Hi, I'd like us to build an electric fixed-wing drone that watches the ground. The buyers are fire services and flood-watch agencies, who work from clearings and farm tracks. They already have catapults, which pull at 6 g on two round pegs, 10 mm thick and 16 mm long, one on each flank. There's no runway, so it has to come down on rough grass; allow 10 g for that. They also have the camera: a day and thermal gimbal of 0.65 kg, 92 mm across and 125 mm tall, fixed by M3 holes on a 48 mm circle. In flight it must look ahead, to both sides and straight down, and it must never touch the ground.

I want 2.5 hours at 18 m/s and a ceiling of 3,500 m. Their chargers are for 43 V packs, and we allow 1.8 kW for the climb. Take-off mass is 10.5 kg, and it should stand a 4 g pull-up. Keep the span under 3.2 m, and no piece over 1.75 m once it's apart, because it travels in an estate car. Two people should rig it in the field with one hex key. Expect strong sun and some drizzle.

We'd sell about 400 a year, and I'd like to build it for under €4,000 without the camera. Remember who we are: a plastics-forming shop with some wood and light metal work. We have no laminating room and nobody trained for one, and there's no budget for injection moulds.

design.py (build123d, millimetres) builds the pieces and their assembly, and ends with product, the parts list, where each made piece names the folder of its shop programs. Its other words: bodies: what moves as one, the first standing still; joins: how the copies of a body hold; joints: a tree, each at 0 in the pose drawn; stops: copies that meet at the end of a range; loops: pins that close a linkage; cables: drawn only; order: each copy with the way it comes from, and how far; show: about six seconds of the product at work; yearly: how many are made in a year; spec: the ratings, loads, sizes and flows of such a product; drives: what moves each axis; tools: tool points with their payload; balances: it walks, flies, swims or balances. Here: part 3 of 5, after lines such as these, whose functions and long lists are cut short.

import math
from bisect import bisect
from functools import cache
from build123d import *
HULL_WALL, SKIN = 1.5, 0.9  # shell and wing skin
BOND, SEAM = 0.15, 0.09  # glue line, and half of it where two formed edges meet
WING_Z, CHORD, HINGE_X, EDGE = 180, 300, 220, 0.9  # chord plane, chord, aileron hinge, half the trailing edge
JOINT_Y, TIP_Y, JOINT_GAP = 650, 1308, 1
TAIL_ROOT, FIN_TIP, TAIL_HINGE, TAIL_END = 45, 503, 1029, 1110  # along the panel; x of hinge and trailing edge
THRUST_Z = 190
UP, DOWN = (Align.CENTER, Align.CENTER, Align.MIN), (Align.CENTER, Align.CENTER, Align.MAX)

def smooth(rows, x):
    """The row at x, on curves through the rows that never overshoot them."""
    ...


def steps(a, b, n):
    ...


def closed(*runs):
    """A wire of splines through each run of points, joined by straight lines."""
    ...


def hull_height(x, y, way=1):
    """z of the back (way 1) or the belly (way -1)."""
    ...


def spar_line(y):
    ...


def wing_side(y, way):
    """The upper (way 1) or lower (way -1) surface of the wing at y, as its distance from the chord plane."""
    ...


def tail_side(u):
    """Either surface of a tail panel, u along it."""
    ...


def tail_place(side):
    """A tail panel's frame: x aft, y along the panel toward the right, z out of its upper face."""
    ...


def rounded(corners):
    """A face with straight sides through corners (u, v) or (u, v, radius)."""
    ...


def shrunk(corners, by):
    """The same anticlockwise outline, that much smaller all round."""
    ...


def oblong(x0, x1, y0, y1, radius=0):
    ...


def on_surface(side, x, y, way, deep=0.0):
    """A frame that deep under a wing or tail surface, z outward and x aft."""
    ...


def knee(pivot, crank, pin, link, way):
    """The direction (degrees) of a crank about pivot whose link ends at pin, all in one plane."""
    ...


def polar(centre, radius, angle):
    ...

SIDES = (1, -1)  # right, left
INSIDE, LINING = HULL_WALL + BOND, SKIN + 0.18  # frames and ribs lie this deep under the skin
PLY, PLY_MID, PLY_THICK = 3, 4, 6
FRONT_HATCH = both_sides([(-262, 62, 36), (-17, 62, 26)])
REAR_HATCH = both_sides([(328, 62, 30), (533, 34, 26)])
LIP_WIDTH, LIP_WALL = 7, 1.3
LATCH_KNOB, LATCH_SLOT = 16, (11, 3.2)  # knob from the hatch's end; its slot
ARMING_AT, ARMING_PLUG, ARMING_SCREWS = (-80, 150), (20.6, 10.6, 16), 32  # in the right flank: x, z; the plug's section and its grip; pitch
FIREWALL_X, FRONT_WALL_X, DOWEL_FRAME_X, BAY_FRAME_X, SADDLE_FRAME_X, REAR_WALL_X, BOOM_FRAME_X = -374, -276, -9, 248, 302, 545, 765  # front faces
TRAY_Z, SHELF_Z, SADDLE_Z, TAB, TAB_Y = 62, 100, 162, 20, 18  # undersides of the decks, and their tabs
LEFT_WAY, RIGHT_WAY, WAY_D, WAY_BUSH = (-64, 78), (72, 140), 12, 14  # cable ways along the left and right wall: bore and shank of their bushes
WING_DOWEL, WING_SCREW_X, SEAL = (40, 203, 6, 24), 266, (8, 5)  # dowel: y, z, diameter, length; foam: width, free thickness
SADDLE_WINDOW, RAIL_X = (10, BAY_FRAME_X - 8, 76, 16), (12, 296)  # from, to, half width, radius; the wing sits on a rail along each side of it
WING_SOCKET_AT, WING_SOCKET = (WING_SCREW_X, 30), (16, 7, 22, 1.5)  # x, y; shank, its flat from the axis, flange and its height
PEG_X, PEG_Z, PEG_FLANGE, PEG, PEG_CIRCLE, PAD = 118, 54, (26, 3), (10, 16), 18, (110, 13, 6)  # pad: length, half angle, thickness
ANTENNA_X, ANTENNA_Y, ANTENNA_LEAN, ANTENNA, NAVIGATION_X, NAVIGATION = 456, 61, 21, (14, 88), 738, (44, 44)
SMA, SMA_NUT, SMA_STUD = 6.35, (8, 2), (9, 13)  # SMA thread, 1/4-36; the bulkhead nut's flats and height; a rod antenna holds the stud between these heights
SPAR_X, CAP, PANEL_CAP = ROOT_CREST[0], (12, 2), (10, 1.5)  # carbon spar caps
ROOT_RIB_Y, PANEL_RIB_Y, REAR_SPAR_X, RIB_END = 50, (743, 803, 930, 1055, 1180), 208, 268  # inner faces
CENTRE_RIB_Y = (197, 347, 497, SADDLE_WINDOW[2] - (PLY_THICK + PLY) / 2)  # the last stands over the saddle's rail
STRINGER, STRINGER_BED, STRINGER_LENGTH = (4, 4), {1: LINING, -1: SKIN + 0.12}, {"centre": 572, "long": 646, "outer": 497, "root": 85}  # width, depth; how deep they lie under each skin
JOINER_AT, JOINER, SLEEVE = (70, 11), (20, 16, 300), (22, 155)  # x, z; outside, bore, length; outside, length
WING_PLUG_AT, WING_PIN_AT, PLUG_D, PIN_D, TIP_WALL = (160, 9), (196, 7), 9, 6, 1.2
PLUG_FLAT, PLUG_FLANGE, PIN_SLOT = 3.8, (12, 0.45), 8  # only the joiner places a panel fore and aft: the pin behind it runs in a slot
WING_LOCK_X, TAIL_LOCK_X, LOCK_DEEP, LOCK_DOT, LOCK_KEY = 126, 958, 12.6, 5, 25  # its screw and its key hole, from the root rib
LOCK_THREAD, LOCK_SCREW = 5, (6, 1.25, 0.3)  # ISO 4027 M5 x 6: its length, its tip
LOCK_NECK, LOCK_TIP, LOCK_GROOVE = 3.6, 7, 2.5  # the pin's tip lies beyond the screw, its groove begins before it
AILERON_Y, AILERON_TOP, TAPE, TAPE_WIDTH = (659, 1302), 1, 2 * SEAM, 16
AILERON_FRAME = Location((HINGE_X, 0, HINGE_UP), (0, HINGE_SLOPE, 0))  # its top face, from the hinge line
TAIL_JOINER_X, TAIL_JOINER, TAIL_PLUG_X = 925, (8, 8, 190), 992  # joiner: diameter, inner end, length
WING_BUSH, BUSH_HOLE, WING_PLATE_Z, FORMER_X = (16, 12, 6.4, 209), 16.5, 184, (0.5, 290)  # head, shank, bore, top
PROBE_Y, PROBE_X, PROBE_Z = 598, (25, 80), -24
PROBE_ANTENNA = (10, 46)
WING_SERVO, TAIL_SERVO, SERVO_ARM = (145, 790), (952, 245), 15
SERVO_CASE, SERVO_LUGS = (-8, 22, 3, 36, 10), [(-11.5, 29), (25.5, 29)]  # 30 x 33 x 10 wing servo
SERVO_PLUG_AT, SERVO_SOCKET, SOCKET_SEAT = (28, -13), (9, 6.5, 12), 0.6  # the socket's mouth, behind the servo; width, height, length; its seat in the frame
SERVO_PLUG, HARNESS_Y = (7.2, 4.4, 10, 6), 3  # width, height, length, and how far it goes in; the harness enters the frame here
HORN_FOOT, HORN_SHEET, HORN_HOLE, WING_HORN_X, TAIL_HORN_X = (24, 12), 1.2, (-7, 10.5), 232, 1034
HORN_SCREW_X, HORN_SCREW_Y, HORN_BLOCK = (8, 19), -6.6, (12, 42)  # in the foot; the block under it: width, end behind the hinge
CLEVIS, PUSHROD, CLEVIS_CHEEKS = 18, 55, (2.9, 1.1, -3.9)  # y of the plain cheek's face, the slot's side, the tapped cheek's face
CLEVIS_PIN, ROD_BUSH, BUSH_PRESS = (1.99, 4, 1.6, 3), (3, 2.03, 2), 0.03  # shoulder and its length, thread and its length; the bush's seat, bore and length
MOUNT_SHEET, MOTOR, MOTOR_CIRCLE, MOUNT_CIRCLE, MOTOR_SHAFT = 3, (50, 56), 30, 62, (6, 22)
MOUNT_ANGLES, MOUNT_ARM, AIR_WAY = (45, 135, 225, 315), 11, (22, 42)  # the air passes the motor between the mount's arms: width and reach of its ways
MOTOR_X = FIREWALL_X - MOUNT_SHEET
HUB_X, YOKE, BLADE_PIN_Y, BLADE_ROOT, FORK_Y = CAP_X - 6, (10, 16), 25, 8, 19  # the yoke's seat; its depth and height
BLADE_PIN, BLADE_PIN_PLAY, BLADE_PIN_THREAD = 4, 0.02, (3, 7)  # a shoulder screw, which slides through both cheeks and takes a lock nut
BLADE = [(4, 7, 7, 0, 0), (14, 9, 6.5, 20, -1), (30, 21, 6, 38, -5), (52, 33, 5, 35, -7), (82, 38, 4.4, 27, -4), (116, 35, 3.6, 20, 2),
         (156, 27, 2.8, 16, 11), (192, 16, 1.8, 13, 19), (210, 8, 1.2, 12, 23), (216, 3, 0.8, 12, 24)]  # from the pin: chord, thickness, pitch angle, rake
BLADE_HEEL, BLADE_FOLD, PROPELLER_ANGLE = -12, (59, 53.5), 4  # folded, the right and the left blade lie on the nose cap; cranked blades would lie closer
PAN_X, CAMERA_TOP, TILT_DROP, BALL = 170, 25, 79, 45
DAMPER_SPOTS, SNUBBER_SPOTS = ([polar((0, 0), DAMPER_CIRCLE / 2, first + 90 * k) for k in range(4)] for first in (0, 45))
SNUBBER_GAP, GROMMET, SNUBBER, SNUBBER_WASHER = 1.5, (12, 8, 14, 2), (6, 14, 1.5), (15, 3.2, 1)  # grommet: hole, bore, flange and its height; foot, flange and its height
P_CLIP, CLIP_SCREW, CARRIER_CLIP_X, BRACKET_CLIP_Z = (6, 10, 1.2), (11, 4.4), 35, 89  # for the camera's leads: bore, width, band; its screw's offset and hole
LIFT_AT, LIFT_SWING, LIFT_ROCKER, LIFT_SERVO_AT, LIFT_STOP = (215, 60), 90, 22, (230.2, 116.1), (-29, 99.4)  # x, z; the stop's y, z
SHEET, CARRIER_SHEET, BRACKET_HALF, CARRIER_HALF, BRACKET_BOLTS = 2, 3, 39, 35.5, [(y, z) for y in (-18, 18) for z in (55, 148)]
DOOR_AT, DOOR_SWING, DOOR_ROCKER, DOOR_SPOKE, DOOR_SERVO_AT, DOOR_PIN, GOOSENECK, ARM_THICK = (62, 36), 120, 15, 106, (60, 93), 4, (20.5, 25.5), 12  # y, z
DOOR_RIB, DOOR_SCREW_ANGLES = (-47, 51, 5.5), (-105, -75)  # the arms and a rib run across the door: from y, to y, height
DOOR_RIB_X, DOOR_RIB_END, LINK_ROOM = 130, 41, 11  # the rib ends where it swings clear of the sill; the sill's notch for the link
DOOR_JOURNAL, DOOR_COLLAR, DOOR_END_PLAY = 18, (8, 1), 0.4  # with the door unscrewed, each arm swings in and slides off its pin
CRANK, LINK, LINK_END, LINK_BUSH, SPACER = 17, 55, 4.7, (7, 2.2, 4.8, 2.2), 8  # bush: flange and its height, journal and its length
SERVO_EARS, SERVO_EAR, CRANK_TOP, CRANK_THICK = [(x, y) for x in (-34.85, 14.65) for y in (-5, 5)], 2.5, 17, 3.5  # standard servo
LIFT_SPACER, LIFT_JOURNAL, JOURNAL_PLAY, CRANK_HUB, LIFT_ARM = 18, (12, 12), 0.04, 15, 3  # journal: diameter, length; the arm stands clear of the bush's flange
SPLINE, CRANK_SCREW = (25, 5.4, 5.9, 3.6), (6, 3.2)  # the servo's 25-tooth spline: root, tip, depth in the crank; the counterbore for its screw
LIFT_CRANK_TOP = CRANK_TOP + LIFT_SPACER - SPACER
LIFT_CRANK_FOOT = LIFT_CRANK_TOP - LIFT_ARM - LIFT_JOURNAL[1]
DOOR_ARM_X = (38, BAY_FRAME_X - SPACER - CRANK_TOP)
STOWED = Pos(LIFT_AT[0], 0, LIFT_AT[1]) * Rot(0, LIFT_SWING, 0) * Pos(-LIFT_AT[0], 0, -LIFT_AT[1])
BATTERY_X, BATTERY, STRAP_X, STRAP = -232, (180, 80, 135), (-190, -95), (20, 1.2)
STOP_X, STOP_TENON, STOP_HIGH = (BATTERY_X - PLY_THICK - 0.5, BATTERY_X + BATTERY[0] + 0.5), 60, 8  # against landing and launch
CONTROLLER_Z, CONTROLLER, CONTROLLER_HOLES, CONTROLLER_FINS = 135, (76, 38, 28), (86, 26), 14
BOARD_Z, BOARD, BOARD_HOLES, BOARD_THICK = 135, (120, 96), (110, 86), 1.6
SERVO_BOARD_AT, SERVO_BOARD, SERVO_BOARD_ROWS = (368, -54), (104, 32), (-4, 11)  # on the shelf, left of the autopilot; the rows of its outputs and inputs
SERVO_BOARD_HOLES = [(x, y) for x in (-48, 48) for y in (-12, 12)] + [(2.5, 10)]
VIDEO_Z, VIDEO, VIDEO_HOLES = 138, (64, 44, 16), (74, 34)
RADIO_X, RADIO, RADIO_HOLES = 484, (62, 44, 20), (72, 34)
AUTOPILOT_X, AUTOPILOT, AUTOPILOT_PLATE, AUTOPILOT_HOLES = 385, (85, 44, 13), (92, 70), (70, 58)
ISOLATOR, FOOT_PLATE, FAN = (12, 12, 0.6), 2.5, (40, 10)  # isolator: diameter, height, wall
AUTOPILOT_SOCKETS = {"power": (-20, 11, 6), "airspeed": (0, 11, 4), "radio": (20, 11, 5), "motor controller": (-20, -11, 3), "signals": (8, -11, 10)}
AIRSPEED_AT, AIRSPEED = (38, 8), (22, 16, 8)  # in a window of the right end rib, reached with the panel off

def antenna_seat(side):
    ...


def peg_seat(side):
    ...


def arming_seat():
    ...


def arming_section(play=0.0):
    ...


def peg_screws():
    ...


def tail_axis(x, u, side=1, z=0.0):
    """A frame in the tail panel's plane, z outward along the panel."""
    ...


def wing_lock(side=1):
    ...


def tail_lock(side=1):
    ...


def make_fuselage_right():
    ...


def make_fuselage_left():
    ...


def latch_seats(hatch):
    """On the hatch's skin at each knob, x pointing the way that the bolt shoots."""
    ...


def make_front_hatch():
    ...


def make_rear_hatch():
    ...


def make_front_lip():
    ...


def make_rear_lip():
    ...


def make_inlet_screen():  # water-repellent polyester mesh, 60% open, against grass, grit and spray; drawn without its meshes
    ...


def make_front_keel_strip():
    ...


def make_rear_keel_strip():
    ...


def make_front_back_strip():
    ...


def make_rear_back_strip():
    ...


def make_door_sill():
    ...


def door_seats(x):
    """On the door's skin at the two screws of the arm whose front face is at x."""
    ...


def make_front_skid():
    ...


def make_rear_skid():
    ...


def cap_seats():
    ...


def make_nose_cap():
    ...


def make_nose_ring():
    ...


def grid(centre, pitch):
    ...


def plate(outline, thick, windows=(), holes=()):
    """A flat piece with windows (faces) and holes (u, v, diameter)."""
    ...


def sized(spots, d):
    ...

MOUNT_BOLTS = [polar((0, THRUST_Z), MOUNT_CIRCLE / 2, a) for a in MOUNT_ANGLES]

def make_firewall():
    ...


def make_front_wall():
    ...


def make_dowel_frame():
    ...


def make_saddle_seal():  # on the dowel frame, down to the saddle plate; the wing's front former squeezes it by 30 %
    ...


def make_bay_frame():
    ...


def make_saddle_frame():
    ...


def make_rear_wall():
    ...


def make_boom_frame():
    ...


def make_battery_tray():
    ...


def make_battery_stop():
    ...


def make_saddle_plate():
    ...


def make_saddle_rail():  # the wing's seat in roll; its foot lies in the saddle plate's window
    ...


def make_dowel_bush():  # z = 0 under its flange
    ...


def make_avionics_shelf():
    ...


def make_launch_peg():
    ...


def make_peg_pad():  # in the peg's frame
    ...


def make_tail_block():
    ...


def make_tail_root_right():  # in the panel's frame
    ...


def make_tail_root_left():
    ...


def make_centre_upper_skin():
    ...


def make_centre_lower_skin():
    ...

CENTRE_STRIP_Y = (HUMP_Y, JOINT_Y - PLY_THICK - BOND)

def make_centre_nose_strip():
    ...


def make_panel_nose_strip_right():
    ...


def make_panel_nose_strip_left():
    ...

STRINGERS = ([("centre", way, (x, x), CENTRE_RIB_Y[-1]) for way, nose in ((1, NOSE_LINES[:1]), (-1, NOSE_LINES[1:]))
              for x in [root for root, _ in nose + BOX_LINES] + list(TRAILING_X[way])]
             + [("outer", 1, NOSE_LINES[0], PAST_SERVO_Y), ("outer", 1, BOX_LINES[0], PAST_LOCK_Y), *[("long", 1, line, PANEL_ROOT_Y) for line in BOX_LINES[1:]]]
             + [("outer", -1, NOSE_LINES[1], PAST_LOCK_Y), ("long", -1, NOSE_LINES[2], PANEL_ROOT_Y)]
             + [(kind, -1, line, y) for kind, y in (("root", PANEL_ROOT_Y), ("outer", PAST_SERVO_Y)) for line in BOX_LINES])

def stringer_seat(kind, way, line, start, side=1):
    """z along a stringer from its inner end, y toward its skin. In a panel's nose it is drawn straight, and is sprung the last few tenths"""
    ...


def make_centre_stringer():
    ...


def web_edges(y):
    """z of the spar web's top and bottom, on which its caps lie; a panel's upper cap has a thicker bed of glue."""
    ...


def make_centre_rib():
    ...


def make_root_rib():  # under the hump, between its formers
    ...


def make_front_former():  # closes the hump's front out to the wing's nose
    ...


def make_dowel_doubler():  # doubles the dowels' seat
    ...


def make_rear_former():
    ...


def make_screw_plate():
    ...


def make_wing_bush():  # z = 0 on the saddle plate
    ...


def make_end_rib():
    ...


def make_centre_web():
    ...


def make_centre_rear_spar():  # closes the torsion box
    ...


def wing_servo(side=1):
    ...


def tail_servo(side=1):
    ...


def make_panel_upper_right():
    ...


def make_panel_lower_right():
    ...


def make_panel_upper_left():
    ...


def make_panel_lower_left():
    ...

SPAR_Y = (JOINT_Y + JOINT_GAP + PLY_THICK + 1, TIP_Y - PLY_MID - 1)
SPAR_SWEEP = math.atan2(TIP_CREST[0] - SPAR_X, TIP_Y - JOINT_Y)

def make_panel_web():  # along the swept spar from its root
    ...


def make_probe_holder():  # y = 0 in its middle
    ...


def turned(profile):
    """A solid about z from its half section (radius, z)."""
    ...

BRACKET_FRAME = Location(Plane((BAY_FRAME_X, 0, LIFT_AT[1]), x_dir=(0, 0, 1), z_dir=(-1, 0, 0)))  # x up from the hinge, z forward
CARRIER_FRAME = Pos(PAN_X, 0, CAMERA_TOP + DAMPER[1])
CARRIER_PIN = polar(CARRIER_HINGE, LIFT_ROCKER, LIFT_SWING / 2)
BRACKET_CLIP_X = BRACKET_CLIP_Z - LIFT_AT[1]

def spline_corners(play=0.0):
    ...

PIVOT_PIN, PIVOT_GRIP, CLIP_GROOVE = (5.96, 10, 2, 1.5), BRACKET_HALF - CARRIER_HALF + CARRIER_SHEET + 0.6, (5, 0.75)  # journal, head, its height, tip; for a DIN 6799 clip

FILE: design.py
def make_pivot_pin():  # z = 0 under its head
    (neck, width), (shank, head, high, tip) = CLIP_GROOVE, PIVOT_PIN
    r, end = shank / 2, -PIVOT_GRIP - width - tip
    return turned([(0, high), (head / 2 - 0.5, high), (head / 2, high - 0.5), (head / 2, 0), (r, 0), (r, -PIVOT_GRIP),
                   (neck / 2, -PIVOT_GRIP), (neck / 2, -PIVOT_GRIP - width),
                   (r, -PIVOT_GRIP - width), (r, end + 0.5), (r - 0.5, end), (0, end)])


def make_link():
    with BuildPart() as link:
        with BuildSketch():
            with Locations((LINK / 2, 0)):
                SlotCenterToCenter(LINK, 2 * LINK_END)
            with Locations((0, 0), (LINK, 0)):
                Circle((LINK_BUSH[2] + 0.1) / 2, mode=Mode.SUBTRACT)
        extrude(amount=SHEET)
    return link.part

def make_link_bush():
    flange, high, journal, length = LINK_BUSH
    return turned([(1.55, 0), (flange / 2, 0), (flange / 2, high), (journal / 2, high), (journal / 2, high + length), (1.55, high + length)])


def door_sole(x, start, end):
    """Points (y, z) across the inside of the door, under a rib whose front face is at x."""
    slope = lambda y: hull_height(x, y + 0.5, -1) - hull_height(x, y - 0.5, -1)
    return [(y, max(hull_height(at, y, -1) for at in (x, x + ARM_THICK)) + INSIDE * math.hypot(1, slope(y))) for y in steps(start, end, 16)]


def make_door_rib():
    start, _, high = DOOR_RIB
    sole = door_sole(DOOR_RIB_X, start, DOOR_RIB_END)
    return plate(Face(closed(sole, [(y, z + high) for y, z in sole[::-1]])), ARM_THICK)


def door_arm(x, hub):
    """A gooseneck (y, z) with a rib across the door; its front face is at x, its hub runs from hub[0] to hub[1]."""
    (inner, outer), (start, end, high) = GOOSENECK, DOOR_RIB
    sole = door_sole(x, start, end)
    with BuildPart() as arm:
        with BuildSketch():
            with Locations(DOOR_AT):
                Circle(outer)
                Circle(inner, mode=Mode.SUBTRACT)
            add(rounded([DOOR_AT] + [polar(DOOR_AT, 2 * outer, DOOR_SPOKE + a) for a in (0, 56, 112)]), mode=Mode.INTERSECT)
            with Locations(Location(polar(DOOR_AT, (inner + outer) / 4, DOOR_SPOKE), DOOR_SPOKE)):
                SlotCenterToCenter((inner + outer) / 2, outer - inner)
            with Locations(DOOR_AT, polar(DOOR_AT, DOOR_ROCKER, DOOR_SPOKE)):
                Circle(4)
            add(Face(closed(sole, [(end, sole[-1][1] + 1.2)], [polar(DOOR_AT, inner + 0.5, 212)], [polar(DOOR_AT, outer - 0.5, 190)],
                            [(y, z + high) for y, z in sole[-5::-1]])))
        extrude(amount=ARM_THICK)
        with Locations(*[Location(Plane.YZ.offset(x)).inverse() * seat for seat in door_seats(x)]):
            Cylinder(1.7 / 2, 20, mode=Mode.SUBTRACT)
        with Locations((*DOOR_AT, hub[0] - x)):
            Cylinder(3.8, hub[1] - hub[0], align=UP)
            Cylinder((DOOR_PIN + 0.3) / 2, hub[1] - hub[0], align=UP, mode=Mode.SUBTRACT)
    return arm.part


def make_front_door_arm():
    return door_arm(DOOR_ARM_X[0], (DOWEL_FRAME_X + PLY_THICK + DOOR_COLLAR[1] + DOOR_END_PLAY, DOOR_ARM_X[0] + ARM_THICK))


def make_rear_door_arm():
    with BuildPart() as arm:
        add(door_arm(DOOR_ARM_X[1], (DOOR_ARM_X[1], BAY_FRAME_X - DOOR_COLLAR[1] - DOOR_END_PLAY)))
        with Locations(polar(DOOR_AT, DOOR_ROCKER, DOOR_SPOKE)):
            Cylinder(4 / 2, ARM_THICK, align=UP, mode=Mode.SUBTRACT)  # for an M3 heat-set insert
    return arm.part


def make_door_pin():  # z = 0 on its frame
    (collar, high), r = DOOR_COLLAR, DOOR_PIN / 2
    return turned([(0, -PLY_THICK), (r - 0.5, -PLY_THICK), (r, 0.5 - PLY_THICK), (r, 0), (collar / 2, 0), (collar / 2, high), (r, high),
                   (r, high + DOOR_JOURNAL - 0.5), (r - 0.5, high + DOOR_JOURNAL), (0, high + DOOR_JOURNAL)])


def bare_board(size, holes):
    return plate(rounded(oblong(-size[0] / 2, size[0] / 2, -size[1] / 2, size[1] / 2, 3)), BOARD_THICK, holes=sized(holes, 3.2))


def make_power_board():
    return bare_board(BOARD, grid((0, 0), BOARD_HOLES))


def make_servo_board():
    return bare_board(SERVO_BOARD, SERVO_BOARD_HOLES)


# ================================================================ bought pieces
def tube(outside, bore, length, edge=0.0):
    with BuildPart() as piece:
        Cylinder(outside / 2, length, align=UP)
        if edge:
            chamfer(piece.edges().filter_by(GeomType.CIRCLE), edge)
        if bore:
            Cylinder(bore / 2, length, align=UP, mode=Mode.SUBTRACT)
    return piece.part


def screw(d, length, head, high, key=0.0, top=0.0, point=0.0):
    """A screw with a hexagon socket, or without a key a cross recess; top: how much its head is rounded."""
    tip = [(0.2, -length), (d / 2, point - length)] if point else [(0.38 * d, -length), (d / 2, 0.12 * d - length)]
    with BuildPart() as piece:
        add(turned([(0, -length), *tip, (d / 2, 0), (head / 2, 0), (head / 2, high, top or 0.1 * d), (0, high)]))
        with BuildSketch(Plane.XY.offset(high)):
            if key:
                RegularPolygon(key / 2, 6, major_radius=False)
            else:
                Rectangle(0.55 * head, 0.13 * head)
                Rectangle(0.13 * head, 0.55 * head)
        extrude(amount=-0.55 * high, mode=Mode.SUBTRACT)
    return piece.part


def cap_screw(d, length):  # ISO 4762
    head, key = {3: (5.5, 2.5), 4: (7, 3)}[d]
    return screw(d, length, head, d, key)


def button_screw(length, d=3):  # ISO 7380
    return screw(d, length, 1.9 * d, 0.55 * d, {3: 2, 4: 2.5}[d], 0.47 * d)


def tapping_screw(d, length):
    head, high = {2.2: (4.2, 1.83), 2.9: (5.5, 2.41)}[d]
    return screw(d, length, head, high, 0, 0.45 * high, 0.8 * d)


def socket_in(body, key, deep):
    with BuildPart() as piece:
        add(body)
        with BuildSketch():
            RegularPolygon(key / 2, 6, major_radius=False)
        extrude(amount=-deep, mode=Mode.SUBTRACT)
    return piece.part


def make_lock_screw():  # ISO 4027 M5 x 6
    (length, flat, _), r = LOCK_SCREW, LOCK_THREAD / 2
    return socket_in(turned([(0, 0), (r, 0), (r, r - flat / 2 - length), (flat / 2, -length), (0, -length)]), 2.5, 2)


def shoulder_screw(d, length, thread_d, thread_length, head, high, key, neck):
    """z = 0 under its head; a neck of this length lies between shoulder and thread."""
    r, root, end = thread_d / 2, 0.37 * thread_d, -length - thread_length
    with BuildPart() as piece:
        add(turned([(0, end), (root, end), (r, end + r - root), (r, -length - neck), (root, -length - neck), (root, -length), (0.47 * d, -length),
                    (d / 2, 0.03 * d - length), (d / 2, 0), (head / 2, 0), (head / 2, high, 0.05 * head), (0, high)]))
        with BuildSketch(Plane.XY.offset(high)):
            RegularPolygon(key / 2, 6, major_radius=False)
        extrude(amount=-high / 2, mode=Mode.SUBTRACT)
    return piece.part


def make_blade_pin():
    return shoulder_screw(BLADE_PIN - BLADE_PIN_PLAY, YOKE[1], *BLADE_PIN_THREAD, 7, 3, 2, 1.5)


def make_clevis_screw():
    return shoulder_screw(*CLEVIS_PIN, 3.5, 2, 1.5, 0.4)


def nut(d, flats, high):
    with BuildPart() as piece:
        with BuildSketch():
            RegularPolygon(flats / 2, 6, major_radius=False)
            Circle(d / 2, mode=Mode.SUBTRACT)
        extrude(amount=high)
    return piece.part


def lock_nut(d):  # ISO 10511
    flats, high, collar, overall = {3: (5.5, 2.4, 4.8, 4), 4: (7, 3.2, 6.1, 5), 8: (13, 6.8, 11.5, 9.2)}[d]
    with BuildPart() as piece:
        add(nut(d, flats, high))
        add(tube(collar, d, overall))
    return piece.part


def flanged(bore, shank, length, flange, thick):
    """A bush or insert: its flange stands on z = 0, its shank points down."""
    return turned([(bore / 2, thick), (bore / 2, -length), (shank / 2, -length), (shank / 2, 0), (flange / 2, 0), (flange / 2, thick)])


def make_insert():  # heat-set, M3 x 4
    return turned([(1.5, 0), (1.5, -4), (2, -4), (2, 0)])


def make_clip():  # DIN 6799 5
    with BuildPart() as clip:
        add(tube(11, 5, 0.7))
        extrude(rounded([(0, -2.05), (6, -3), (6, 3), (0, 2.05)]), 0.7, mode=Mode.SUBTRACT)
    return clip.part


def standoff(proud):  # self-clinching, M3
    return tube(4.2, 3, SHEET + proud)


def isolator(d, high, wall):  # a hollow barrel; M3 stud below, M3 hole above
    return turned([(0, -6), (1.5, -6), (1.5, 0), (d / 2 - 2, 0), (d / 2, high / 2 - 1, 5), (d / 2 - 2, high - 2), (d / 2 - 2, high), (1.5, high), (1.5, high - 3),
                   (d / 2 - 2 - wall / 2, high - 3), (d / 2 - wall, high / 2 - 1, 5 - wall), (d / 2 - 2 - wall / 2, 1), (0, 1)])


def make_grommet():  # z = 0 under its panel
    (hole, bore, flange, high), top = GROMMET, CARRIER_SHEET
    return turned([(bore / 2, -high, 0.4), (flange / 2, -high, 1.2), (flange / 2, 0, 0.3), (hole / 2, 0), (hole / 2, top), (flange / 2, top, 0.3),
                   (flange / 2, top + high, 1.2), (bore / 2, top + high, 0.4)])


CLIP_AXIS, CLIP_GRIP = P_CLIP[0] / 2 + P_CLIP[2], 2 * P_CLIP[2]


def make_p_clip():  # as drawn shut by its screw; the leads run along x
    (bore, width, band), (offset, hole) = P_CLIP, CLIP_SCREW
    with BuildPart() as clip:
        with BuildSketch(Plane.YZ):
            add(rounded([(0, 0), (offset + width / 2, 0), (offset + width / 2, CLIP_GRIP), (0, CLIP_GRIP)]))
            with Locations((0, CLIP_AXIS)):
                Circle(bore / 2 + band)
                Circle(bore / 2, mode=Mode.SUBTRACT)
        extrude(amount=width / 2, both=True)
        fillet(clip.edges().filter_by(Axis.Z).group_by(Axis.Y)[-1], 0.4 * width)
        with Locations((0, offset)):
            Cylinder(hole / 2, CLIP_GRIP, align=UP, mode=Mode.SUBTRACT)
    return clip.part


def make_wing_screw():  # M6 x 50 with a bail
    with BuildPart() as piece:
        add(turned([(0, -50), (2.4, -50), (3, -49.4), (3, 0), (13, 0), (13, 2, 1), (5, 3), (0, 3)]))
        with BuildSketch(Plane.XZ):
            add(rounded([(-16, 2.5, 2), (16, 2.5, 2), (14, 21, 11), (-14, 21, 11)]))
            add(rounded([(-12, 6.5, 1), (12, 6.5, 1), (10.5, 17.5, 8), (-10.5, 17.5, 8)]), mode=Mode.SUBTRACT)
        extrude(amount=1.5, both=True)
    return piece.part


def carbon_bar(section, length):
    with BuildPart() as bar:
        Box(length, *section, align=(Align.MIN, Align.CENTER, Align.MIN))
    return bar.part


def connector(profile, d, flat, start, end):
    """Half of a round connector, with a flat on its shank between two heights."""
    with BuildPart() as half:
        add(turned(profile))
        extrude(Pos(0, 0, start) * rounded(oblong(flat, d, -d, d)), end - start, mode=Mode.SUBTRACT)
    return half.part


def make_plug():  # z = 0 at the rib's face, its nose pointing down
    (flange, high), r = PLUG_FLANGE, PLUG_D / 2
    return connector([(0, 10), (0, -7), (2.4, -7), (2.9, -6.5), (2.9, -high), (flange / 2, -high), (flange / 2, 0), (r, 0), (r, 10)], PLUG_D, PLUG_FLAT, 0, 10)


def make_socket():
    (flange, high), r = PLUG_FLANGE, PLUG_D / 2
    return connector([(0, -14), (r, -14), (r, 0), (flange / 2, 0), (flange / 2, high), (3.6, high), (3, high - 0.6), (3, -6.2), (0, -6.2)], PLUG_D, PLUG_FLAT, -14, 0)


def make_wing_connector():  # z = 0 on its flange, under the screw plate; its nose is tapered, since the wing swings down on to it
    (d, flat, flange, high), top = WING_SOCKET, PLY_THICK + 2
    return connector([(0, top), (0, -15), (5, -15), (6.4, -9), (d / 2, -9), (d / 2, -high), (flange / 2, -high), (flange / 2, 0), (d / 2, 0), (d / 2, top)], d, flat, 0, top)


def make_wing_socket():  # z = 0 under its flange, on the saddle plate
    d, flat, flange, high = WING_SOCKET
    mouth = WING_PLATE_Z - SADDLE_Z - PLY_THICK - 9.3
    return connector([(0, -12), (d / 2, -12), (d / 2, 0), (flange / 2, 0), (flange / 2, high), (d / 2, high), (d / 2, mouth), (6.5, mouth), (5.1, mouth - 6), (0, mouth - 6)],
                     d, flat, -12, 0)


def make_wing_servo_case():
    x0, x1, y0, y1, thick = SERVO_CASE
    with BuildPart() as case:
        extrude(Plane.XZ.offset(y0) * rounded(oblong(x0, x1, -thick / 2, thick / 2, 1.5)), y1 - y0)
        with BuildSketch():
            with Locations(((x0 + x1) / 2, -SERVO_LUGS[0][1])):
                SlotOverall(SERVO_LUGS[1][0] - SERVO_LUGS[0][0] + 6, 6)
            with Locations(*[(x, -y) for x, y in SERVO_LUGS]):
                Circle(2.4 / 2, mode=Mode.SUBTRACT)
        extrude(amount=1, both=True)
        with Locations(Location((0, -y0, 0), (90, 0, 0))):
            Cylinder(5.1 / 2, 5, align=UP, mode=Mode.SUBTRACT)
    return case.part


def make_wing_servo_arm():  # with the output shaft, which points down
    with BuildPart() as arm:
        with BuildSketch():
            Circle(4.2)
            with Locations((SERVO_ARM / 2, 0)):
                SlotCenterToCenter(SERVO_ARM, 5.4)
            with Locations((SERVO_ARM, 0)):
                Circle(ROD_BUSH[1] / 2, mode=Mode.SUBTRACT)  # as long and as close as the horn's bush
        extrude(amount=1, both=True)
        Cylinder(5 / 2, SERVO_CASE[2] + 4.9, align=DOWN)
        Cylinder(2, 2.4, align=UP)
    return arm.part


def make_servo_socket():  # z = 0 at its mouth; the plug's latch catches in the window toward y
    (width, high, length), (plug_width, plug_high, _, deep) = SERVO_SOCKET, SERVO_PLUG
    with BuildPart() as socket:
        Box(width, high, length, align=DOWN)
        Box(plug_width + 0.1, plug_high + 0.1, deep, align=DOWN, mode=Mode.SUBTRACT)
        with Locations((0, high / 2, -1.5)):
            Box(3.4, high, 3, align=DOWN, mode=Mode.SUBTRACT)
    return socket.part


def make_servo_plug():  # z = 0 at the socket's mouth
    width, high, length, deep = SERVO_PLUG
    with BuildPart() as plug:
        with Locations((0, 0, -deep)):
            Box(width, high, length, align=UP)
        chamfer(plug.edges().group_by(Axis.Z)[0], 0.4)
        extrude(Plane.YZ * rounded([(high / 2, -4), (high / 2 + 0.45, -2), (high / 2 + 0.45, -1.55), (high / 2, -1.55)]), 1.5, both=True)
    return plug.part


def make_clevis():  # the pin lies along y; its shoulder passes the plain cheek and seats on the tapped one
    plain, slot, tapped = CLEVIS_CHEEKS
    with BuildPart() as clevis:
        extrude(Plane.XZ.offset(-plain) * rounded([(-2.6, -2.5, 2.4), (9, -2.5), (9, 2.5), (-2.6, 2.5, 2.4)]), plain - tapped)
        with Locations(Location((9, 0, 0), (0, 90, 0))):
            Cylinder(2, CLEVIS - 9, align=UP)
        with Locations(Location((8, 0, 0), (0, 90, 0))):
            Cylinder(1, CLEVIS - 8, align=UP, mode=Mode.SUBTRACT)
        Box(14, 2 * slot, 6, mode=Mode.SUBTRACT)
        with Locations(Rot(90, 0, 0)):
            Cylinder(CLEVIS_PIN[2] / 2, -tapped, align=UP, mode=Mode.SUBTRACT)
            Cylinder(ROD_BUSH[1] / 2, plain, align=DOWN, mode=Mode.SUBTRACT)
    return clevis.part


def make_pushrod():  # M2 threaded rod
    return turned([(0, 0), (0, -PUSHROD), (0.75, -PUSHROD), (1, 0.25 - PUSHROD), (1, 0)])


def make_servo_case():  # standard size, with eyelets in its ears
    with BuildPart() as case:
        extrude(Pos(0, 0, -26.7) * rounded(oblong(-30.3, 10.1, -10, 10, 1)), 36.7)
        add(plate(rounded(oblong(-37.35, 17.15, -10, 10, 1.6)), SERVO_EAR, holes=sized(SERVO_EARS, 3.3)))
        for x, radius in ((0, 6.5), (-8, 5)):
            with Locations((x, 0, 10)):
                Cylinder(radius, 1.6, align=UP)
        with Locations((0, 0, 11.6)):
            Cylinder(6 / 2, 4, align=DOWN, mode=Mode.SUBTRACT)
    return case.part


def make_servo_crank():  # with the output shaft
    with BuildPart() as crank:
        with BuildSketch(Plane.XY.offset(CRANK_TOP)):
            Circle(5)
            with Locations((CRANK / 2, 0)):
                SlotCenterToCenter(CRANK, 8)
            with Locations((CRANK, 0)):
                Circle(3 / 2, mode=Mode.SUBTRACT)
        extrude(amount=-CRANK_THICK)
        with Locations((0, 0, 7.7)):
            Cylinder(5.9 / 2, CRANK_TOP + 1.5 - 7.7, align=UP)
    return crank.part


def make_lift_output():  # the servo's shaft, with its spline and an M3 hole
    top = LIFT_CRANK_FOOT + SPLINE[3]
    with BuildPart() as shaft:
        extrude(Pos(0, 0, top) * rounded(spline_corners(0.02)), -SPLINE[3] - 0.2)
        with Locations((0, 0, LIFT_CRANK_FOOT - 0.2)):
            Cylinder(SPLINE[2] / 2, 4.1, align=DOWN)
        with Locations((0, 0, top)):
            Cylinder(3 / 2, 5.5, align=DOWN, mode=Mode.SUBTRACT)
    return shaft.part


def make_motor_stator():
    d, length = MOTOR
    with BuildPart() as stator:
        add(turned([(3.05, 0), (d / 2 - 3, 0), (d / 2, 5), (d / 2, 9), (8, 9), (8, length - 8), (3.05, length - 8)]))
        with BuildSketch(Plane.XY.offset(13)):
            Circle(11)
            with PolarLocations(15, 12):
                Rectangle(10.6, 4.6)
            Circle(3.05, mode=Mode.SUBTRACT)
        extrude(amount=30)
        with PolarLocations(MOTOR_CIRCLE / 2, 4, MOUNT_ANGLES[0]):
            Cylinder(4 / 2, 7, align=UP, mode=Mode.SUBTRACT)
        with PolarLocations(MOTOR_CIRCLE / 2 + 1, 4):
            Cylinder(9 / 2, 9, align=UP, mode=Mode.SUBTRACT)  # vents
    return stator.part


def make_motor_rotor():
    (d, length), (shaft, nose) = MOTOR, MOTOR_SHAFT
    with BuildPart() as rotor:
        add(turned([(0, 1), (shaft / 2, 1), (shaft / 2, length - 7.8), (7, length - 7.8), (7, length - 4), (d / 2 - 4, length - 7), (d / 2 - 4, 10), (d / 2, 10),
                    (d / 2, length - 6), (d / 2 - 8, length), (shaft / 2, length), (shaft / 2, length + nose - 0.5),
                    (shaft / 2 - 0.5, length + nose), (0, length + nose)]))
        with Locations((0, 0, length)):
            with PolarLocations(14, 6):
                Cylinder(4.5, 8, align=DOWN, mode=Mode.SUBTRACT)
    return rotor.part


def make_blade():  # x aft, y outward from its pin, which lies along z
    rings = []
    for y in [4, 9, 15, 22, 30, 40, 52, 66, 82, 99, 116, 136, 156, 175, 192, 203, 211, BLADE[-1][0]]:
        chord, thick, pitch, rake = smooth(BLADE, y)
        frame = Plane((rake, y, 0), x_dir=(math.sin(math.radians(pitch)), 0, math.cos(math.radians(pitch))), z_dir=(0, 1, 0))
        rings.append(frame * closed([(chord / 2 * math.cos(t), thick / 2 * math.sin(t) * (1 - 0.3 * math.cos(t))) for t in steps(0, 2 * math.pi, 16)]))
    with BuildPart() as blade:
        add(Solid.make_loft(rings))
        with BuildSketch():
            add(rounded([(-4.5, -5), (4.5, -5, 4.4), (4.5, 3), (3.5, 7), (-4.5, 7)]))
            Circle((BLADE_PIN + 0.05) / 2, mode=Mode.SUBTRACT)
        extrude(amount=BLADE_ROOT / 2, both=True)
        for side in SIDES:  # the heel clears the corners of its fork
            extrude(Plane.YZ * rounded([(-4.4, side * 4.1), (-7, side * 4.1), (-7, side * 1.5), (-5, side * 2.4)]), 6, both=True, mode=Mode.SUBTRACT)
    return blade.part


def make_camera_base():  # z = 0 on its top face
    with BuildPart() as base:
        add(turned([(0, 0), (0, -9), (10.1, -9), (10.1, -17), (28, -17), (31, -14), (31, 0)]))
        with Locations(*DAMPER_SPOTS, *SNUBBER_SPOTS):
            Cylinder(3 / 2, 9, align=DOWN, mode=Mode.SUBTRACT)
    return base.part


FORK_CAP, FORK_SCREW_DROP = 40, 44  # the seam round each tilt bearing's cap; the screw above it


def make_camera_fork():
    with BuildPart() as seams:
        with Locations(Location((0, 0, -TILT_DROP), (90, 0, 0))):
            Cylinder(FORK_CAP / 2, 2 * BALL + 2)
            Cylinder(FORK_CAP / 2 - 0.6, 2 * BALL + 2, mode=Mode.SUBTRACT)
        Cylinder(BALL - 0.5, 140, align=DOWN, mode=Mode.SUBTRACT)
    with BuildPart() as fork:
        extrude(Plane.XZ * rounded([(-25, -TILT_DROP - 25, 23), (25, -TILT_DROP - 25, 23), (22, -17.5), (-22, -17.5)]), BALL, both=True)
        extrude(Plane.YZ * rounded([(-32, -140), (32, -140), (32, -32, 6), (-32, -32, 6)]), 40, both=True, mode=Mode.SUBTRACT)
        add(turned([(0, -140), (BALL, -140), (BALL, -34, 20), (36, -17.5), (0, -17.5)]), mode=Mode.INTERSECT)
        add(turned([(0, -9.1), (0, -31), (27, -31), (31, -26), (31, -17.5), (10, -17.5), (10, -9.1)]))
        with Locations(Location((0, 0, -TILT_DROP), (90, 0, 0))):
            Cylinder(12.1 / 2, 76.2, mode=Mode.SUBTRACT)
        add(seams.part, mode=Mode.SUBTRACT)
        with Locations(*[outward(0, BALL - 2.2, -FORK_SCREW_DROP, s) for s in SIDES]):
            Cylinder(4.6 / 2, 3, align=UP, mode=Mode.SUBTRACT)
            add(screw(2, 2, 3.8, 2, 1.5))
    return fork.part


CAMERA_FACE, BARREL, CAMERA_WINDOWS = -27, 5, {"day": (44, [(0, 8)]), "thermal": (18, [(14, -24)]), "small": (12, [(-3, -25), (-17, -24)])}  # diameter, places (y, z)


def make_camera_head():  # origin on the tilt axis, looking toward -x
    with BuildPart() as head:
        Sphere(BALL + 1, rotation=(90, 0, 0))
        with Locations((CAMERA_FACE, 0, 0)):
            Box(100, 63, 100, align=(Align.MIN, Align.CENTER, Align.CENTER), mode=Mode.INTERSECT)
        Cylinder(12 / 2, 76, rotation=(90, 0, 0))
        with Locations(Location((CAMERA_FACE, *CAMERA_WINDOWS["day"][1][0]), (0, -90, 0))):
            Cylinder(CAMERA_WINDOWS["day"][0] / 2 + 2, 3, align=UP)
            Cylinder(CAMERA_WINDOWS["day"][0] / 2, 3, align=UP, mode=Mode.SUBTRACT)
    return head.part


def eared_box(size, holes, fins=3, hole=3.3):
    """A cased unit on z = 0 with a foot plate, cooling fins of that depth with a fan on them, and a plain socket in each end."""
    length, width, high = size
    with BuildPart() as unit:
        add(plate(rounded(oblong(-holes[0] / 2 - 4, holes[0] / 2 + 4, -width / 2, width / 2, 3)), FOOT_PLATE, holes=sized(grid((0, 0), holes), hole)))
        extrude(rounded(oblong(-length / 2, length / 2, -width / 2, width / 2, 2)), high)
        with Locations((0, 0, high)):
            with GridLocations(0, 5, 1, int((width - 3) // 5)):
                Box(length, 2.5, fins, align=DOWN, mode=Mode.SUBTRACT)
        with Locations(*[(s * length / 2, 0, (high - fins + 3) / 2) for s in SIDES]):
            Box(4, width - 14, 6, mode=Mode.SUBTRACT)
        with BuildSketch(Plane.XY.offset(high)):
            RectangleRounded(FAN[0], FAN[0], 3)
            Circle(FAN[0] / 2 - 1, mode=Mode.SUBTRACT)
            Circle(FAN[0] / 4)
            with PolarLocations(FAN[0] / 3, 7):
                Rectangle(FAN[0] / 5, 1.2, rotation=20)
        extrude(amount=FAN[1])
    return unit.part


def block(size, radius):
    with BuildPart() as unit:
        Box(*size, align=UP)
        fillet(unit.edges().filter_by(Axis.X), radius)
    return unit.part


def make_autopilot():
    with BuildPart() as unit:
        add(block(AUTOPILOT, 2))
        for x, y, poles in AUTOPILOT_SOCKETS.values():
            with Locations((x, y, AUTOPILOT[2])):
                Box(1.25 * poles + 3, 5, 4, align=DOWN, mode=Mode.SUBTRACT)
        with Locations(Pos(AUTOPILOT[0] / 2, 0, AUTOPILOT[2] / 2) * AFT):
            Cylinder(SMA / 2, 6, align=UP)  # for the navigation antenna
    return unit.part


def make_strap():  # z = 0 under the tray
    width, thick = STRAP
    loop = oblong(-BATTERY[1] / 2, BATTERY[1] / 2, 0, PLY_MID + BATTERY[2])
    loop = loop[:2] + [(*c[:2], 6) for c in loop[2:]]
    with BuildPart() as strap:
        extrude(Plane.YZ * rounded(shrunk(loop, -thick)), width / 2, both=True)
        extrude(Plane.YZ * rounded(loop), width / 2, both=True, mode=Mode.SUBTRACT)
    return strap.part


def make_arming_socket():  # z = 0 on the skin; its flange lies inside, and its two solder cups behind
    (length, width, _), face = ARMING_PLUG, -HULL_WALL - 0.1
    with BuildPart() as socket:
        add(Pos(0, 0, face - 3.5) * plate(rounded(oblong(-ARMING_SCREWS / 2 - 4, ARMING_SCREWS / 2 + 4, -8, 8, 4)), 3.5, holes=[(s * ARMING_SCREWS / 2, 0, 3) for s in SIDES]))
        extrude(Pos(0, 0, face) * arming_section(1.6), -14)
        with Locations(*[(s * length / 4, 0, face - 14) for s in SIDES]):
            Cylinder(width / 4, 5, align=DOWN)
        extrude(Pos(0, 0, face) * arming_section(0.05), -10, mode=Mode.SUBTRACT)
    return socket.part


def make_arming_plug():  # bridges the socket's poles; its eye takes a streamer
    grip = ARMING_PLUG[2]
    with BuildPart() as plug:
        extrude(Pos(0, 0, grip) * arming_section(), -grip - HULL_WALL - 10.1)
        chamfer(plug.edges().group_by(Axis.Z)[0] + plug.edges().group_by(Axis.Z)[-1], 0.8)
        with Locations(Location((0, 0, grip - 5), (90, 0, 0))):
            Cylinder(2, 20, mode=Mode.SUBTRACT)
    return plug.part


LATCH_AXIS = -INSIDE - LIP_WALL - 0.2 - 1.5


def make_latch_case():  # in its seat's frame
    with BuildPart() as case:
        extrude(Pos(0, 0, -INSIDE - 0.1) * rounded(oblong(-22, LATCH_KNOB - LIP_WIDTH - 1.5, -4, 4)), -6)
        with Locations(Location((-8, 0, LATCH_AXIS), (0, 90, 0))):
            Cylinder(3.1 / 2, 30, align=UP, mode=Mode.SUBTRACT)
        with Locations((-3.4, 0, LATCH_AXIS)):
            Box(9.6, 2.7, 10, align=UP, mode=Mode.SUBTRACT)
    return case.part


def make_latch_bolt():
    with BuildPart() as bolt:
        with Locations(Location((-2, 0, LATCH_AXIS), (0, 90, 0))):
            Cylinder(3 / 2, LATCH_KNOB - 2, align=UP)
        chamfer(bolt.edges().sort_by(Axis.X)[-1], 0.8)
        with Locations((0, 0, LATCH_AXIS)):
            Cylinder(2.5 / 2, 4 - LATCH_AXIS, align=UP)
    return bolt.part


def antenna_socket(flange, deep, top):  # z = 0 at the skin
    return turned([(0, -12), (4.5, -12), (4.5, -deep - 1.5), (flange / 2, -deep - 1.5), (flange / 2, -deep), (SMA / 2, -deep), (SMA / 2, top), (0, top)])


def make_rod_antenna():
    (d, length), (foot, seat) = ANTENNA, SMA_STUD
    return turned([(SMA / 2, foot), (4.5, foot), (d / 2, seat), (d / 2, length, 5), (0, length), (0, seat), (SMA / 2, seat)])


def make_navigation_antenna():
    d, high = NAVIGATION
    return turned([(SMA / 2, 0.1), (d / 2, 0.1), (d / 2, 14), (d / 2 - 1, 16), (d / 2 - 2, high, 4), (0, high), (0, 9), (SMA / 2, 9)])


def make_pitot_tube():  # z = 0 at the holder's front face
    return turned([(0.8, -22), (3, -22), (3, 52, 2), (0.8, 52)])


def make_probe_antenna():
    d, length = PROBE_ANTENNA
    return turned([(0, -22), (3, -22), (3, 0), (d / 2, 0), (d / 2, length, 3), (0, length)])


# ================================================================ where the pieces go; of a pair, the first is on the right
WING = Pos(0, 0, WING_Z)
FORWARD, AFT, OVER = Rot(0, -90, 0), Rot(0, 90, 0), Rot(180, 0, 0)  # a piece's z turned forward, aft, down


def frame_at(x):
    return Location(Plane.YZ.offset(x))


def rib_at(y, thick, side):
    return Location((0, side * y + thick * (side > 0), 0), (90, 0, 0))


def outward(x, y, z, side):
    """A frame whose z points to that side."""
    return Location((x, side * y, z), (-side * 90, 0, 0))


def handed(side):
    """Turns a right-hand piece that is the same above and below over to that side."""
    return Rot(90 - side * 90, 0, 0)


def between(a, b, across):
    """A frame at a, with x toward b and z near across."""
    way = (Vector(b) - Vector(a)).normalized()
    return Location(Plane(a, x_dir=way, z_dir=Vector(across) - way * way.dot(Vector(across))))


def axis_of(place, way=(0, 0, 1)):
    return (place * Pos(*way)).position - place.position


def hinge_spars_at(span):
    """The upper halves of both tail panels' spars, then the lower ones."""
    return [tail_place(s) * handed(way) * rib_at(span[0], span[1] - span[0], s * way) for way in SIDES for s in SIDES]


def panel_web_at(side):
    return WING * Location(Plane((spar_line(SPAR_Y[0])[0], side * SPAR_Y[0], 0), x_dir=(math.sin(SPAR_SWEEP), side * math.cos(SPAR_SWEEP), 0),
                                 z_dir=(side * math.cos(SPAR_SWEEP), -math.sin(SPAR_SWEEP), 0))) * Pos(0, 0, -PLY_MID / 2)


def panel_cap_at(side, way):
    ends = [(spar_line(y)[0], side * y, web_edges(y)[way < 0]) for y in SPAR_Y]
    return WING * between(*ends, (0, 0, way))


PANEL_CAP_LENGTH = round((SPAR_Y[1] - SPAR_Y[0]) / math.cos(SPAR_SWEEP))
CAP_LENGTH = 2 * (JOINT_Y - PLY_THICK)
TAILS = [(tail_place(s), s) for s in SIDES]
AILERONS = [WING * Pos(0, s * sum(AILERON_Y) / 2, 0) * AILERON_FRAME for s in SIDES]
LOCKS = [WING * wing_lock(s) for s in SIDES] + [t * tail_lock(s) for t, s in TAILS]
SERVOS = [(WING * wing_servo(s), s) for s in SIDES] + [(t * tail_servo(s), s) for t, s in TAILS]
HORNS = ([WING * on_surface(wing_side(WING_SERVO[1], -1), WING_HORN_X, s * WING_SERVO[1], -1, -BOND) for s in SIDES]
         + [t * on_surface(tail_side(TAIL_SERVO[1]), TAIL_HORN_X, s * TAIL_SERVO[1], -1, -BOND) for t, s in TAILS])
HORN_BLOCKS = ([place * rib_at(s * (WING_SERVO[1] - sum(AILERON_Y) / 2) - HORN_SCREW_Y - HORN_BLOCK[0] / 2, HORN_BLOCK[0], 1) for place, s in zip(AILERONS, SIDES)]
               + [t * rib_at(s * TAIL_SERVO[1] - HORN_SCREW_Y - HORN_BLOCK[0] / 2, HORN_BLOCK[0], 1) for t, s in TAILS])
ROD_ENDS = [((seat * Pos(0, 0, -SERVO_ARM)).position, (horn * Pos(HORN_HOLE[0], 0, HORN_HOLE[1])).position, axis_of(seat)) for (seat, s), horn in zip(SERVOS, HORNS)]
CLEVISES = [between(*ends, up) for a, b, up in ROD_ENDS for ends in ((a, b), (b, a))]
ROD_PINS = [place * outward(0, 0, 0, 1) for place in CLEVISES]  # of each rod, the servo's end and then the horn's
SERVO_PLUGS = [seat * Location(Plane((SERVO_PLUG_AT[0], s * SERVO_PLUG_AT[1], SERVO_CASE[4] / 2 + 0.1 + SOCKET_SEAT - SERVO_SOCKET[1] / 2), x_dir=(-s, 0, 0), z_dir=(0, -s, 0)))
               for seat, s in SERVOS]
STRINGER_COPIES = {kind: [(row, s) for row in STRINGERS if row[0] == kind for s in SIDES] for kind in STRINGER_LENGTH}
STRINGER_SEATS = {kind: [WING * stringer_seat(*row, s) for row, s in rows] for kind, rows in STRINGER_COPIES.items()}
PLUGS = ([WING * outward(WING_PLUG_AT[0], JOINT_Y + JOINT_GAP, WING_PLUG_AT[1], s) for s in SIDES] + [tail_axis(TAIL_PLUG_X, TAIL_ROOT, s) for s in SIDES])
WING_CONNECTOR, SADDLE_SOCKET = Pos(*WING_SOCKET_AT, WING_PLATE_Z), Pos(*WING_SOCKET_AT, SADDLE_Z + PLY_THICK)
LOCK_PINS = [place * outward(0, LOCK_KEY + LOCK_TIP, 0, 1) for place in LOCKS]
ARMING = arming_seat()
PEGS = [peg_seat(s) * Rot(0, 0, 90 - s * 90) for s in SIDES]
DOOR_SEATS = [seat for x in DOOR_ARM_X for seat in door_seats(x)]

LATCHES = latch_seats(FRONT_HATCH) + latch_seats(REAR_HATCH)
NAVIGATION_SEAT = Pos(NAVIGATION_X, 0, hull_height(NAVIGATION_X, 0))
ANTENNA_SEATS = [antenna_seat(s) for s in SIDES] + [NAVIGATION_SEAT]

MOTOR_SEAT = Pos(MOTOR_X, 0, THRUST_Z) * FORWARD
HUB = Pos(HUB_X, 0, THRUST_Z) * Rot(PROPELLER_ANGLE, 0, 0) * FORWARD
BLADES = [HUB * Rot(0, 0, 90 - s * 90) * Pos(0, BLADE_PIN_Y, YOKE[0] / 2) * AFT for s in SIDES]
BLADE_PINS = [place * Pos(0, 0, YOKE[1] / 2) for place in BLADES]  # under their heads, which lie on opposite sides for balance
BLADE_NUTS = [place * Pos(0, 0, -YOKE[1] / 2) * OVER for place in BLADES]

CARRIER, CAMERA = STOWED * CARRIER_FRAME, STOWED * Pos(PAN_X, 0, CAMERA_TOP)
CAMERA_HEAD = CAMERA * Pos(0, 0, -TILT_DROP)
LEAD_CLIPS = [(BRACKET_FRAME * Pos(BRACKET_CLIP_X, 0, SHEET), SHEET), (CARRIER * Pos(CARRIER_CLIP_X, 0, CARRIER_SHEET), CARRIER_SHEET)]  # place, and the sheet under it
PIVOTS = [outward(LIFT_AT[0], CARRIER_HALF, LIFT_AT[1], s) for s in SIDES]
LIFT_SERVO = Location(Plane((LIFT_SERVO_AT[0], -BRACKET_HALF - LIFT_SPACER - SERVO_EAR, LIFT_SERVO_AT[1]), x_dir=(0, 0, -1), z_dir=(0, 1, 0)))
LIFT_EAR = LIFT_SERVO * Pos(0, 0, SERVO_EAR + LIFT_SPACER + SHEET)  # on the inside of the bracket's ear
DOOR_SERVO = Location(Plane((BAY_FRAME_X - SPACER, *DOOR_SERVO_AT), x_dir=(0, 0, -1), z_dir=(-1, 0, 0)))


def crank_drive(servo, pin, way, top=CRANK_TOP):
    """The crank's place on its servo, and the frames on both pins of its link."""
    end = (servo.inverse() * Pos(pin)).position
    angle = knee((0, 0), CRANK, (end.X, end.Y), LINK, way)
    a, b = ((servo * Pos(*spot, top)).position for spot in (polar((0, 0), CRANK, angle), (end.X, end.Y)))
    first = between(a, b, axis_of(servo))
    return servo * Rot(0, 0, angle), first, first * Pos(LINK, 0, 0)


LIFT_DRIVE, LIFT_OUT = [crank_drive(LIFT_SERVO, (place * Pos(CARRIER_PIN[0], 0, CARRIER_PIN[1])).position, way, LIFT_CRANK_TOP)
                        for place, way in ((CARRIER, -1), (CARRIER_FRAME, 1))]
LIFT_TURN = round((LIFT_DRIVE[0].inverse() * LIFT_OUT[0]).orientation.Z, 1)  # of the crank, from its stop until the camera hangs plumb
DOOR_DRIVE = crank_drive(DOOR_SERVO, Vector(0, *polar(DOOR_AT, DOOR_ROCKER, DOOR_SPOKE)), -1)
LINK_PINS, LINK_HIGH = [*LIFT_DRIVE[1:], *DOOR_DRIVE[1:]], LINK_BUSH[1] + LINK_BUSH[3]

SHELF = Pos(0, 0, SHELF_Z + PLY)
AUTOPILOT_FEET = [SHELF * Pos(*spot) for spot in grid((AUTOPILOT_X, 0), AUTOPILOT_HOLES)]
BOARD_SEAT = Location(Plane((DOWEL_FRAME_X - SPACER, 0, BOARD_Z), x_dir=(0, -1, 0), z_dir=(-1, 0, 0)))
SERVO_BOARD_SEAT = SHELF * Pos(*SERVO_BOARD_AT, SPACER)
UNITS = [(frame_at(SADDLE_FRAME_X + PLY_MID) * Pos(0, VIDEO_Z), VIDEO_HOLES, PLY_MID), (SHELF * Pos(RADIO_X, 0), RADIO_HOLES, PLY)]
CONTROLLER_SEAT = Pos(FRONT_WALL_X, 0, CONTROLLER_Z) * FORWARD  # on the windward face; its screws are reached from the battery's bay
CONTROLLER_SCREWS = [CONTROLLER_SEAT * Pos(*spot, -PLY_MID) * OVER for spot in grid((0, 0), CONTROLLER_HOLES)]

if __name__ == "__main__":
    centre_rib, root_rib, end_rib, sleeve = make_centre_rib(), make_root_rib(), make_end_rib(), tube(SLEEVE[0], JOINER[0], SLEEVE[1])
    small_screw, m3_insert, small_insert, spacer = tapping_screw(2.2, 6.5), make_insert(), flanged(3, 5, PLY, 9, 1), tube(6, 3.2, SPACER)
    assembly = Compound(children=[
        Location() * make_fuselage_right(),  # Fuselage right-1
        Location() * make_fuselage_left(),  # Fuselage left-1
        Location() * make_front_lip(),  # Front lip-1
        Location() * make_rear_lip(),  # Rear lip-1
        Location() * make_inlet_screen(),  # Inlet screen-1
        Location() * make_front_keel_strip(),  # Front keel strip-1
        Location() * make_rear_keel_strip(),  # Rear keel strip-1
        Location() * make_front_back_strip(),  # Front back strip-1
        Location() * make_rear_back_strip(),  # Rear back strip-1
        Location() * make_door_sill(),  # Door sill-1
        Location() * make_front_hatch(),  # Front hatch-1
        Location() * make_rear_hatch(),  # Rear hatch-1
        *[place * make_latch_case() for place in LATCHES],  # Latch case
        *[place * make_latch_bolt() for place in LATCHES],  # Latch bolt
        Location() * make_front_skid(),  # Front skid-1
        Location() * make_rear_skid(),  # Rear skid-1
        Location() * make_nose_ring(),  # Nose ring-1
        Location() * make_nose_cap(),  # Nose cap-1
        *[place * small_screw for place in cap_seats()],  # Cap screw
        frame_at(FIREWALL_X) * make_firewall(),  # Firewall-1
        frame_at(FRONT_WALL_X) * make_front_wall(),  # Front wall-1
        frame_at(DOWEL_FRAME_X) * make_dowel_frame(),  # Dowel frame-1
        frame_at(BAY_FRAME_X) * make_bay_frame(),  # Bay frame-1
        frame_at(SADDLE_FRAME_X) * make_saddle_frame(),  # Saddle frame-1
        frame_at(REAR_WALL_X) * make_rear_wall(),  # Rear wall-1
        frame_at(BOOM_FRAME_X) * make_boom_frame(),  # Boom frame-1
        Pos(0, 0, TRAY_Z) * make_battery_tray(),  # Battery tray-1
        *[Pos(x + PLY_THICK, 0, 0) * FORWARD * make_battery_stop() for x in STOP_X],  # Battery stop
        Pos(0, 0, SADDLE_Z) * make_saddle_plate(),  # Saddle plate-1
        *[rib_at(SADDLE_WINDOW[2] - PLY_THICK, PLY_THICK, s) * make_saddle_rail() for s in SIDES],  # Saddle rail
        *[frame_at(DOWEL_FRAME_X + PLY_THICK) * Pos(s * WING_DOWEL[0], WING_DOWEL[1]) * make_dowel_bush() for s in SIDES],  # Dowel bush
        SADDLE_SOCKET * make_wing_socket(),  # Wing socket-1
        Pos(0, 0, SHELF_Z) * make_avionics_shelf(),  # Avionics shelf-1
        *[frame_at(x + PLY_THICK) * Pos(*spot) * flanged(4, 7, PLY_THICK, 11, 1) for x, spots in ((FIREWALL_X, MOUNT_BOLTS), (BAY_FRAME_X, BRACKET_BOLTS)) for spot in spots],  # Frame insert
        *[frame_at(x + PLY_THICK) * Pos(*way) * flanged(WAY_D, WAY_BUSH, PLY_THICK, 17, 1) for x in (DOWEL_FRAME_X, BAY_FRAME_X) for way in (LEFT_WAY, RIGHT_WAY)],  # Cable bush
        frame_at(DOWEL_FRAME_X + PLY_THICK) * make_saddle_seal(),  # Saddle seal-1
        Pos(WING_SCREW_X, 0, SADDLE_Z) * OVER * flanged(6, 9, PLY_THICK, 19, 1.5),  # Wing insert-1
        *[place * make_launch_peg() for place in PEGS],  # Launch peg
        *[place * make_peg_pad() for place in PEGS],  # Peg pad
        *[place * spot * Pos(0, 0, -INSIDE - PAD[2]) * OVER * m3_insert for place in PEGS for spot in peg_screws()],  # Peg insert
        *[place * spot * Pos(0, 0, PEG_FLANGE[1]) * cap_screw(3, 10) for place in PEGS for spot in peg_screws()],  # Peg screw
        Location() * make_tail_block(),  # Tail block-1
        tail_place(1) * make_tail_root_right(),  # Tail root right-1
        tail_place(-1) * make_tail_root_left(),  # Tail root left-1

        WING * make_centre_upper_skin(),  # Centre upper skin-1
        WING * make_centre_lower_skin(),  # Centre lower skin-1
        WING * frame_at(SPAR_X - PLY_MID / 2) * make_centre_web(),  # Centre web-1
        WING * frame_at(REAR_SPAR_X) * make_centre_rear_spar(),  # Centre rear spar-1
        *[WING * Pos(0, y, 0) * make_centre_nose_strip() for y in (0, -sum(CENTRE_STRIP_Y))],  # Centre nose strip
        *[WING * between((SPAR_X, -CAP_LENGTH / 2, z), (SPAR_X, 0, z), (0, 0, z)) * carbon_bar(CAP, CAP_LENGTH) for z in web_edges(0)],  # Centre cap
        *[place * make_centre_stringer() for place in STRINGER_SEATS["centre"]],  # Centre stringer
        *[WING * rib_at(ROOT_RIB_Y, PLY_THICK, s) * root_rib for s in SIDES],  # Root rib
        *[WING * rib_at(y, PLY, s) * centre_rib for y in CENTRE_RIB_Y for s in SIDES],  # Centre rib
        *[WING * rib_at(JOINT_Y - PLY_THICK, PLY_THICK, s) * end_rib for s in SIDES],  # End rib
        WING * frame_at(FORMER_X[0]) * make_front_former(),  # Front former-1
        WING * frame_at(FORMER_X[0] + PLY_THICK) * make_dowel_doubler(),  # Dowel doubler-1
        WING * frame_at(FORMER_X[1]) * make_rear_former(),  # Rear former-1
        Pos(WING_SCREW_X, 0, WING_PLATE_Z) * make_screw_plate(),  # Screw plate-1
        Pos(WING_SCREW_X, 0, SADDLE_Z + PLY_THICK) * make_wing_bush(),  # Wing bush-1
        Pos(WING_SCREW_X, 0, WING_BUSH[3]) * make_wing_screw(),  # Wing screw-1
        *[frame_at(DOWEL_FRAME_X - 1) * Pos(s * WING_DOWEL[0], WING_DOWEL[1]) * tube(WING_DOWEL[2], 0, WING_DOWEL[3], 0.6) for s in SIDES],  # Wing dowel
        *[WING * outward(JOINER_AT[0], y, JOINER_AT[1], s) * sleeve for y in (JOINT_Y - SLEEVE[1], JOINT_Y) for s in SIDES],  # Wing sleeve
        *[WING * outward(JOINER_AT[0], JOINT_Y - JOINER[2] / 2, JOINER_AT[1], s) * tube(JOINER[0] - 0.1, *JOINER[1:], 0.6) for s in SIDES],  # Wing joiner
        *[WING * outward(WING_PIN_AT[0], JOINT_Y - 10, WING_PIN_AT[1], s) * tube(PIN_D, 0, 20, 0.6) for s in SIDES],  # Wing pin
        *[WING * Pos(0, s * PROBE_Y, 0) * make_probe_holder() for s in SIDES],  # Probe holder
        WING * Pos(PROBE_X[0], PROBE_Y, PROBE_Z) * FORWARD * make_pitot_tube(),  # Pitot tube-1
        WING * Pos(PROBE_X[0], -PROBE_Y, PROBE_Z) * FORWARD * make_probe_antenna(),  # Probe antenna-1
        WING_CONNECTOR * make_wing_connector(),  # Wing connector-1
        WING * rib_at(JOINT_Y - 1, 0, 1) * Pos(*AIRSPEED_AT) * block(AIRSPEED, 1),  # Airspeed sensor-1

        WING * make_panel_upper_right(),  # Panel upper right-1
        WING * make_panel_lower_right(),  # Panel lower right-1
        WING * make_panel_upper_left(),  # Panel upper left-1
        WING * make_panel_lower_left(),  # Panel lower left-1
        WING * make_panel_nose_strip_right(),  # Panel nose strip right-1
        WING * make_panel_nose_strip_left(),  # Panel nose strip left-1
        *[panel_web_at(s) * make_panel_web() for s in SIDES],  # Panel web
        *[panel_cap_at(s, way) * carbon_bar(PANEL_CAP, PANEL_CAP_LENGTH) for way in (1, -1) for s in SIDES],  # Panel cap
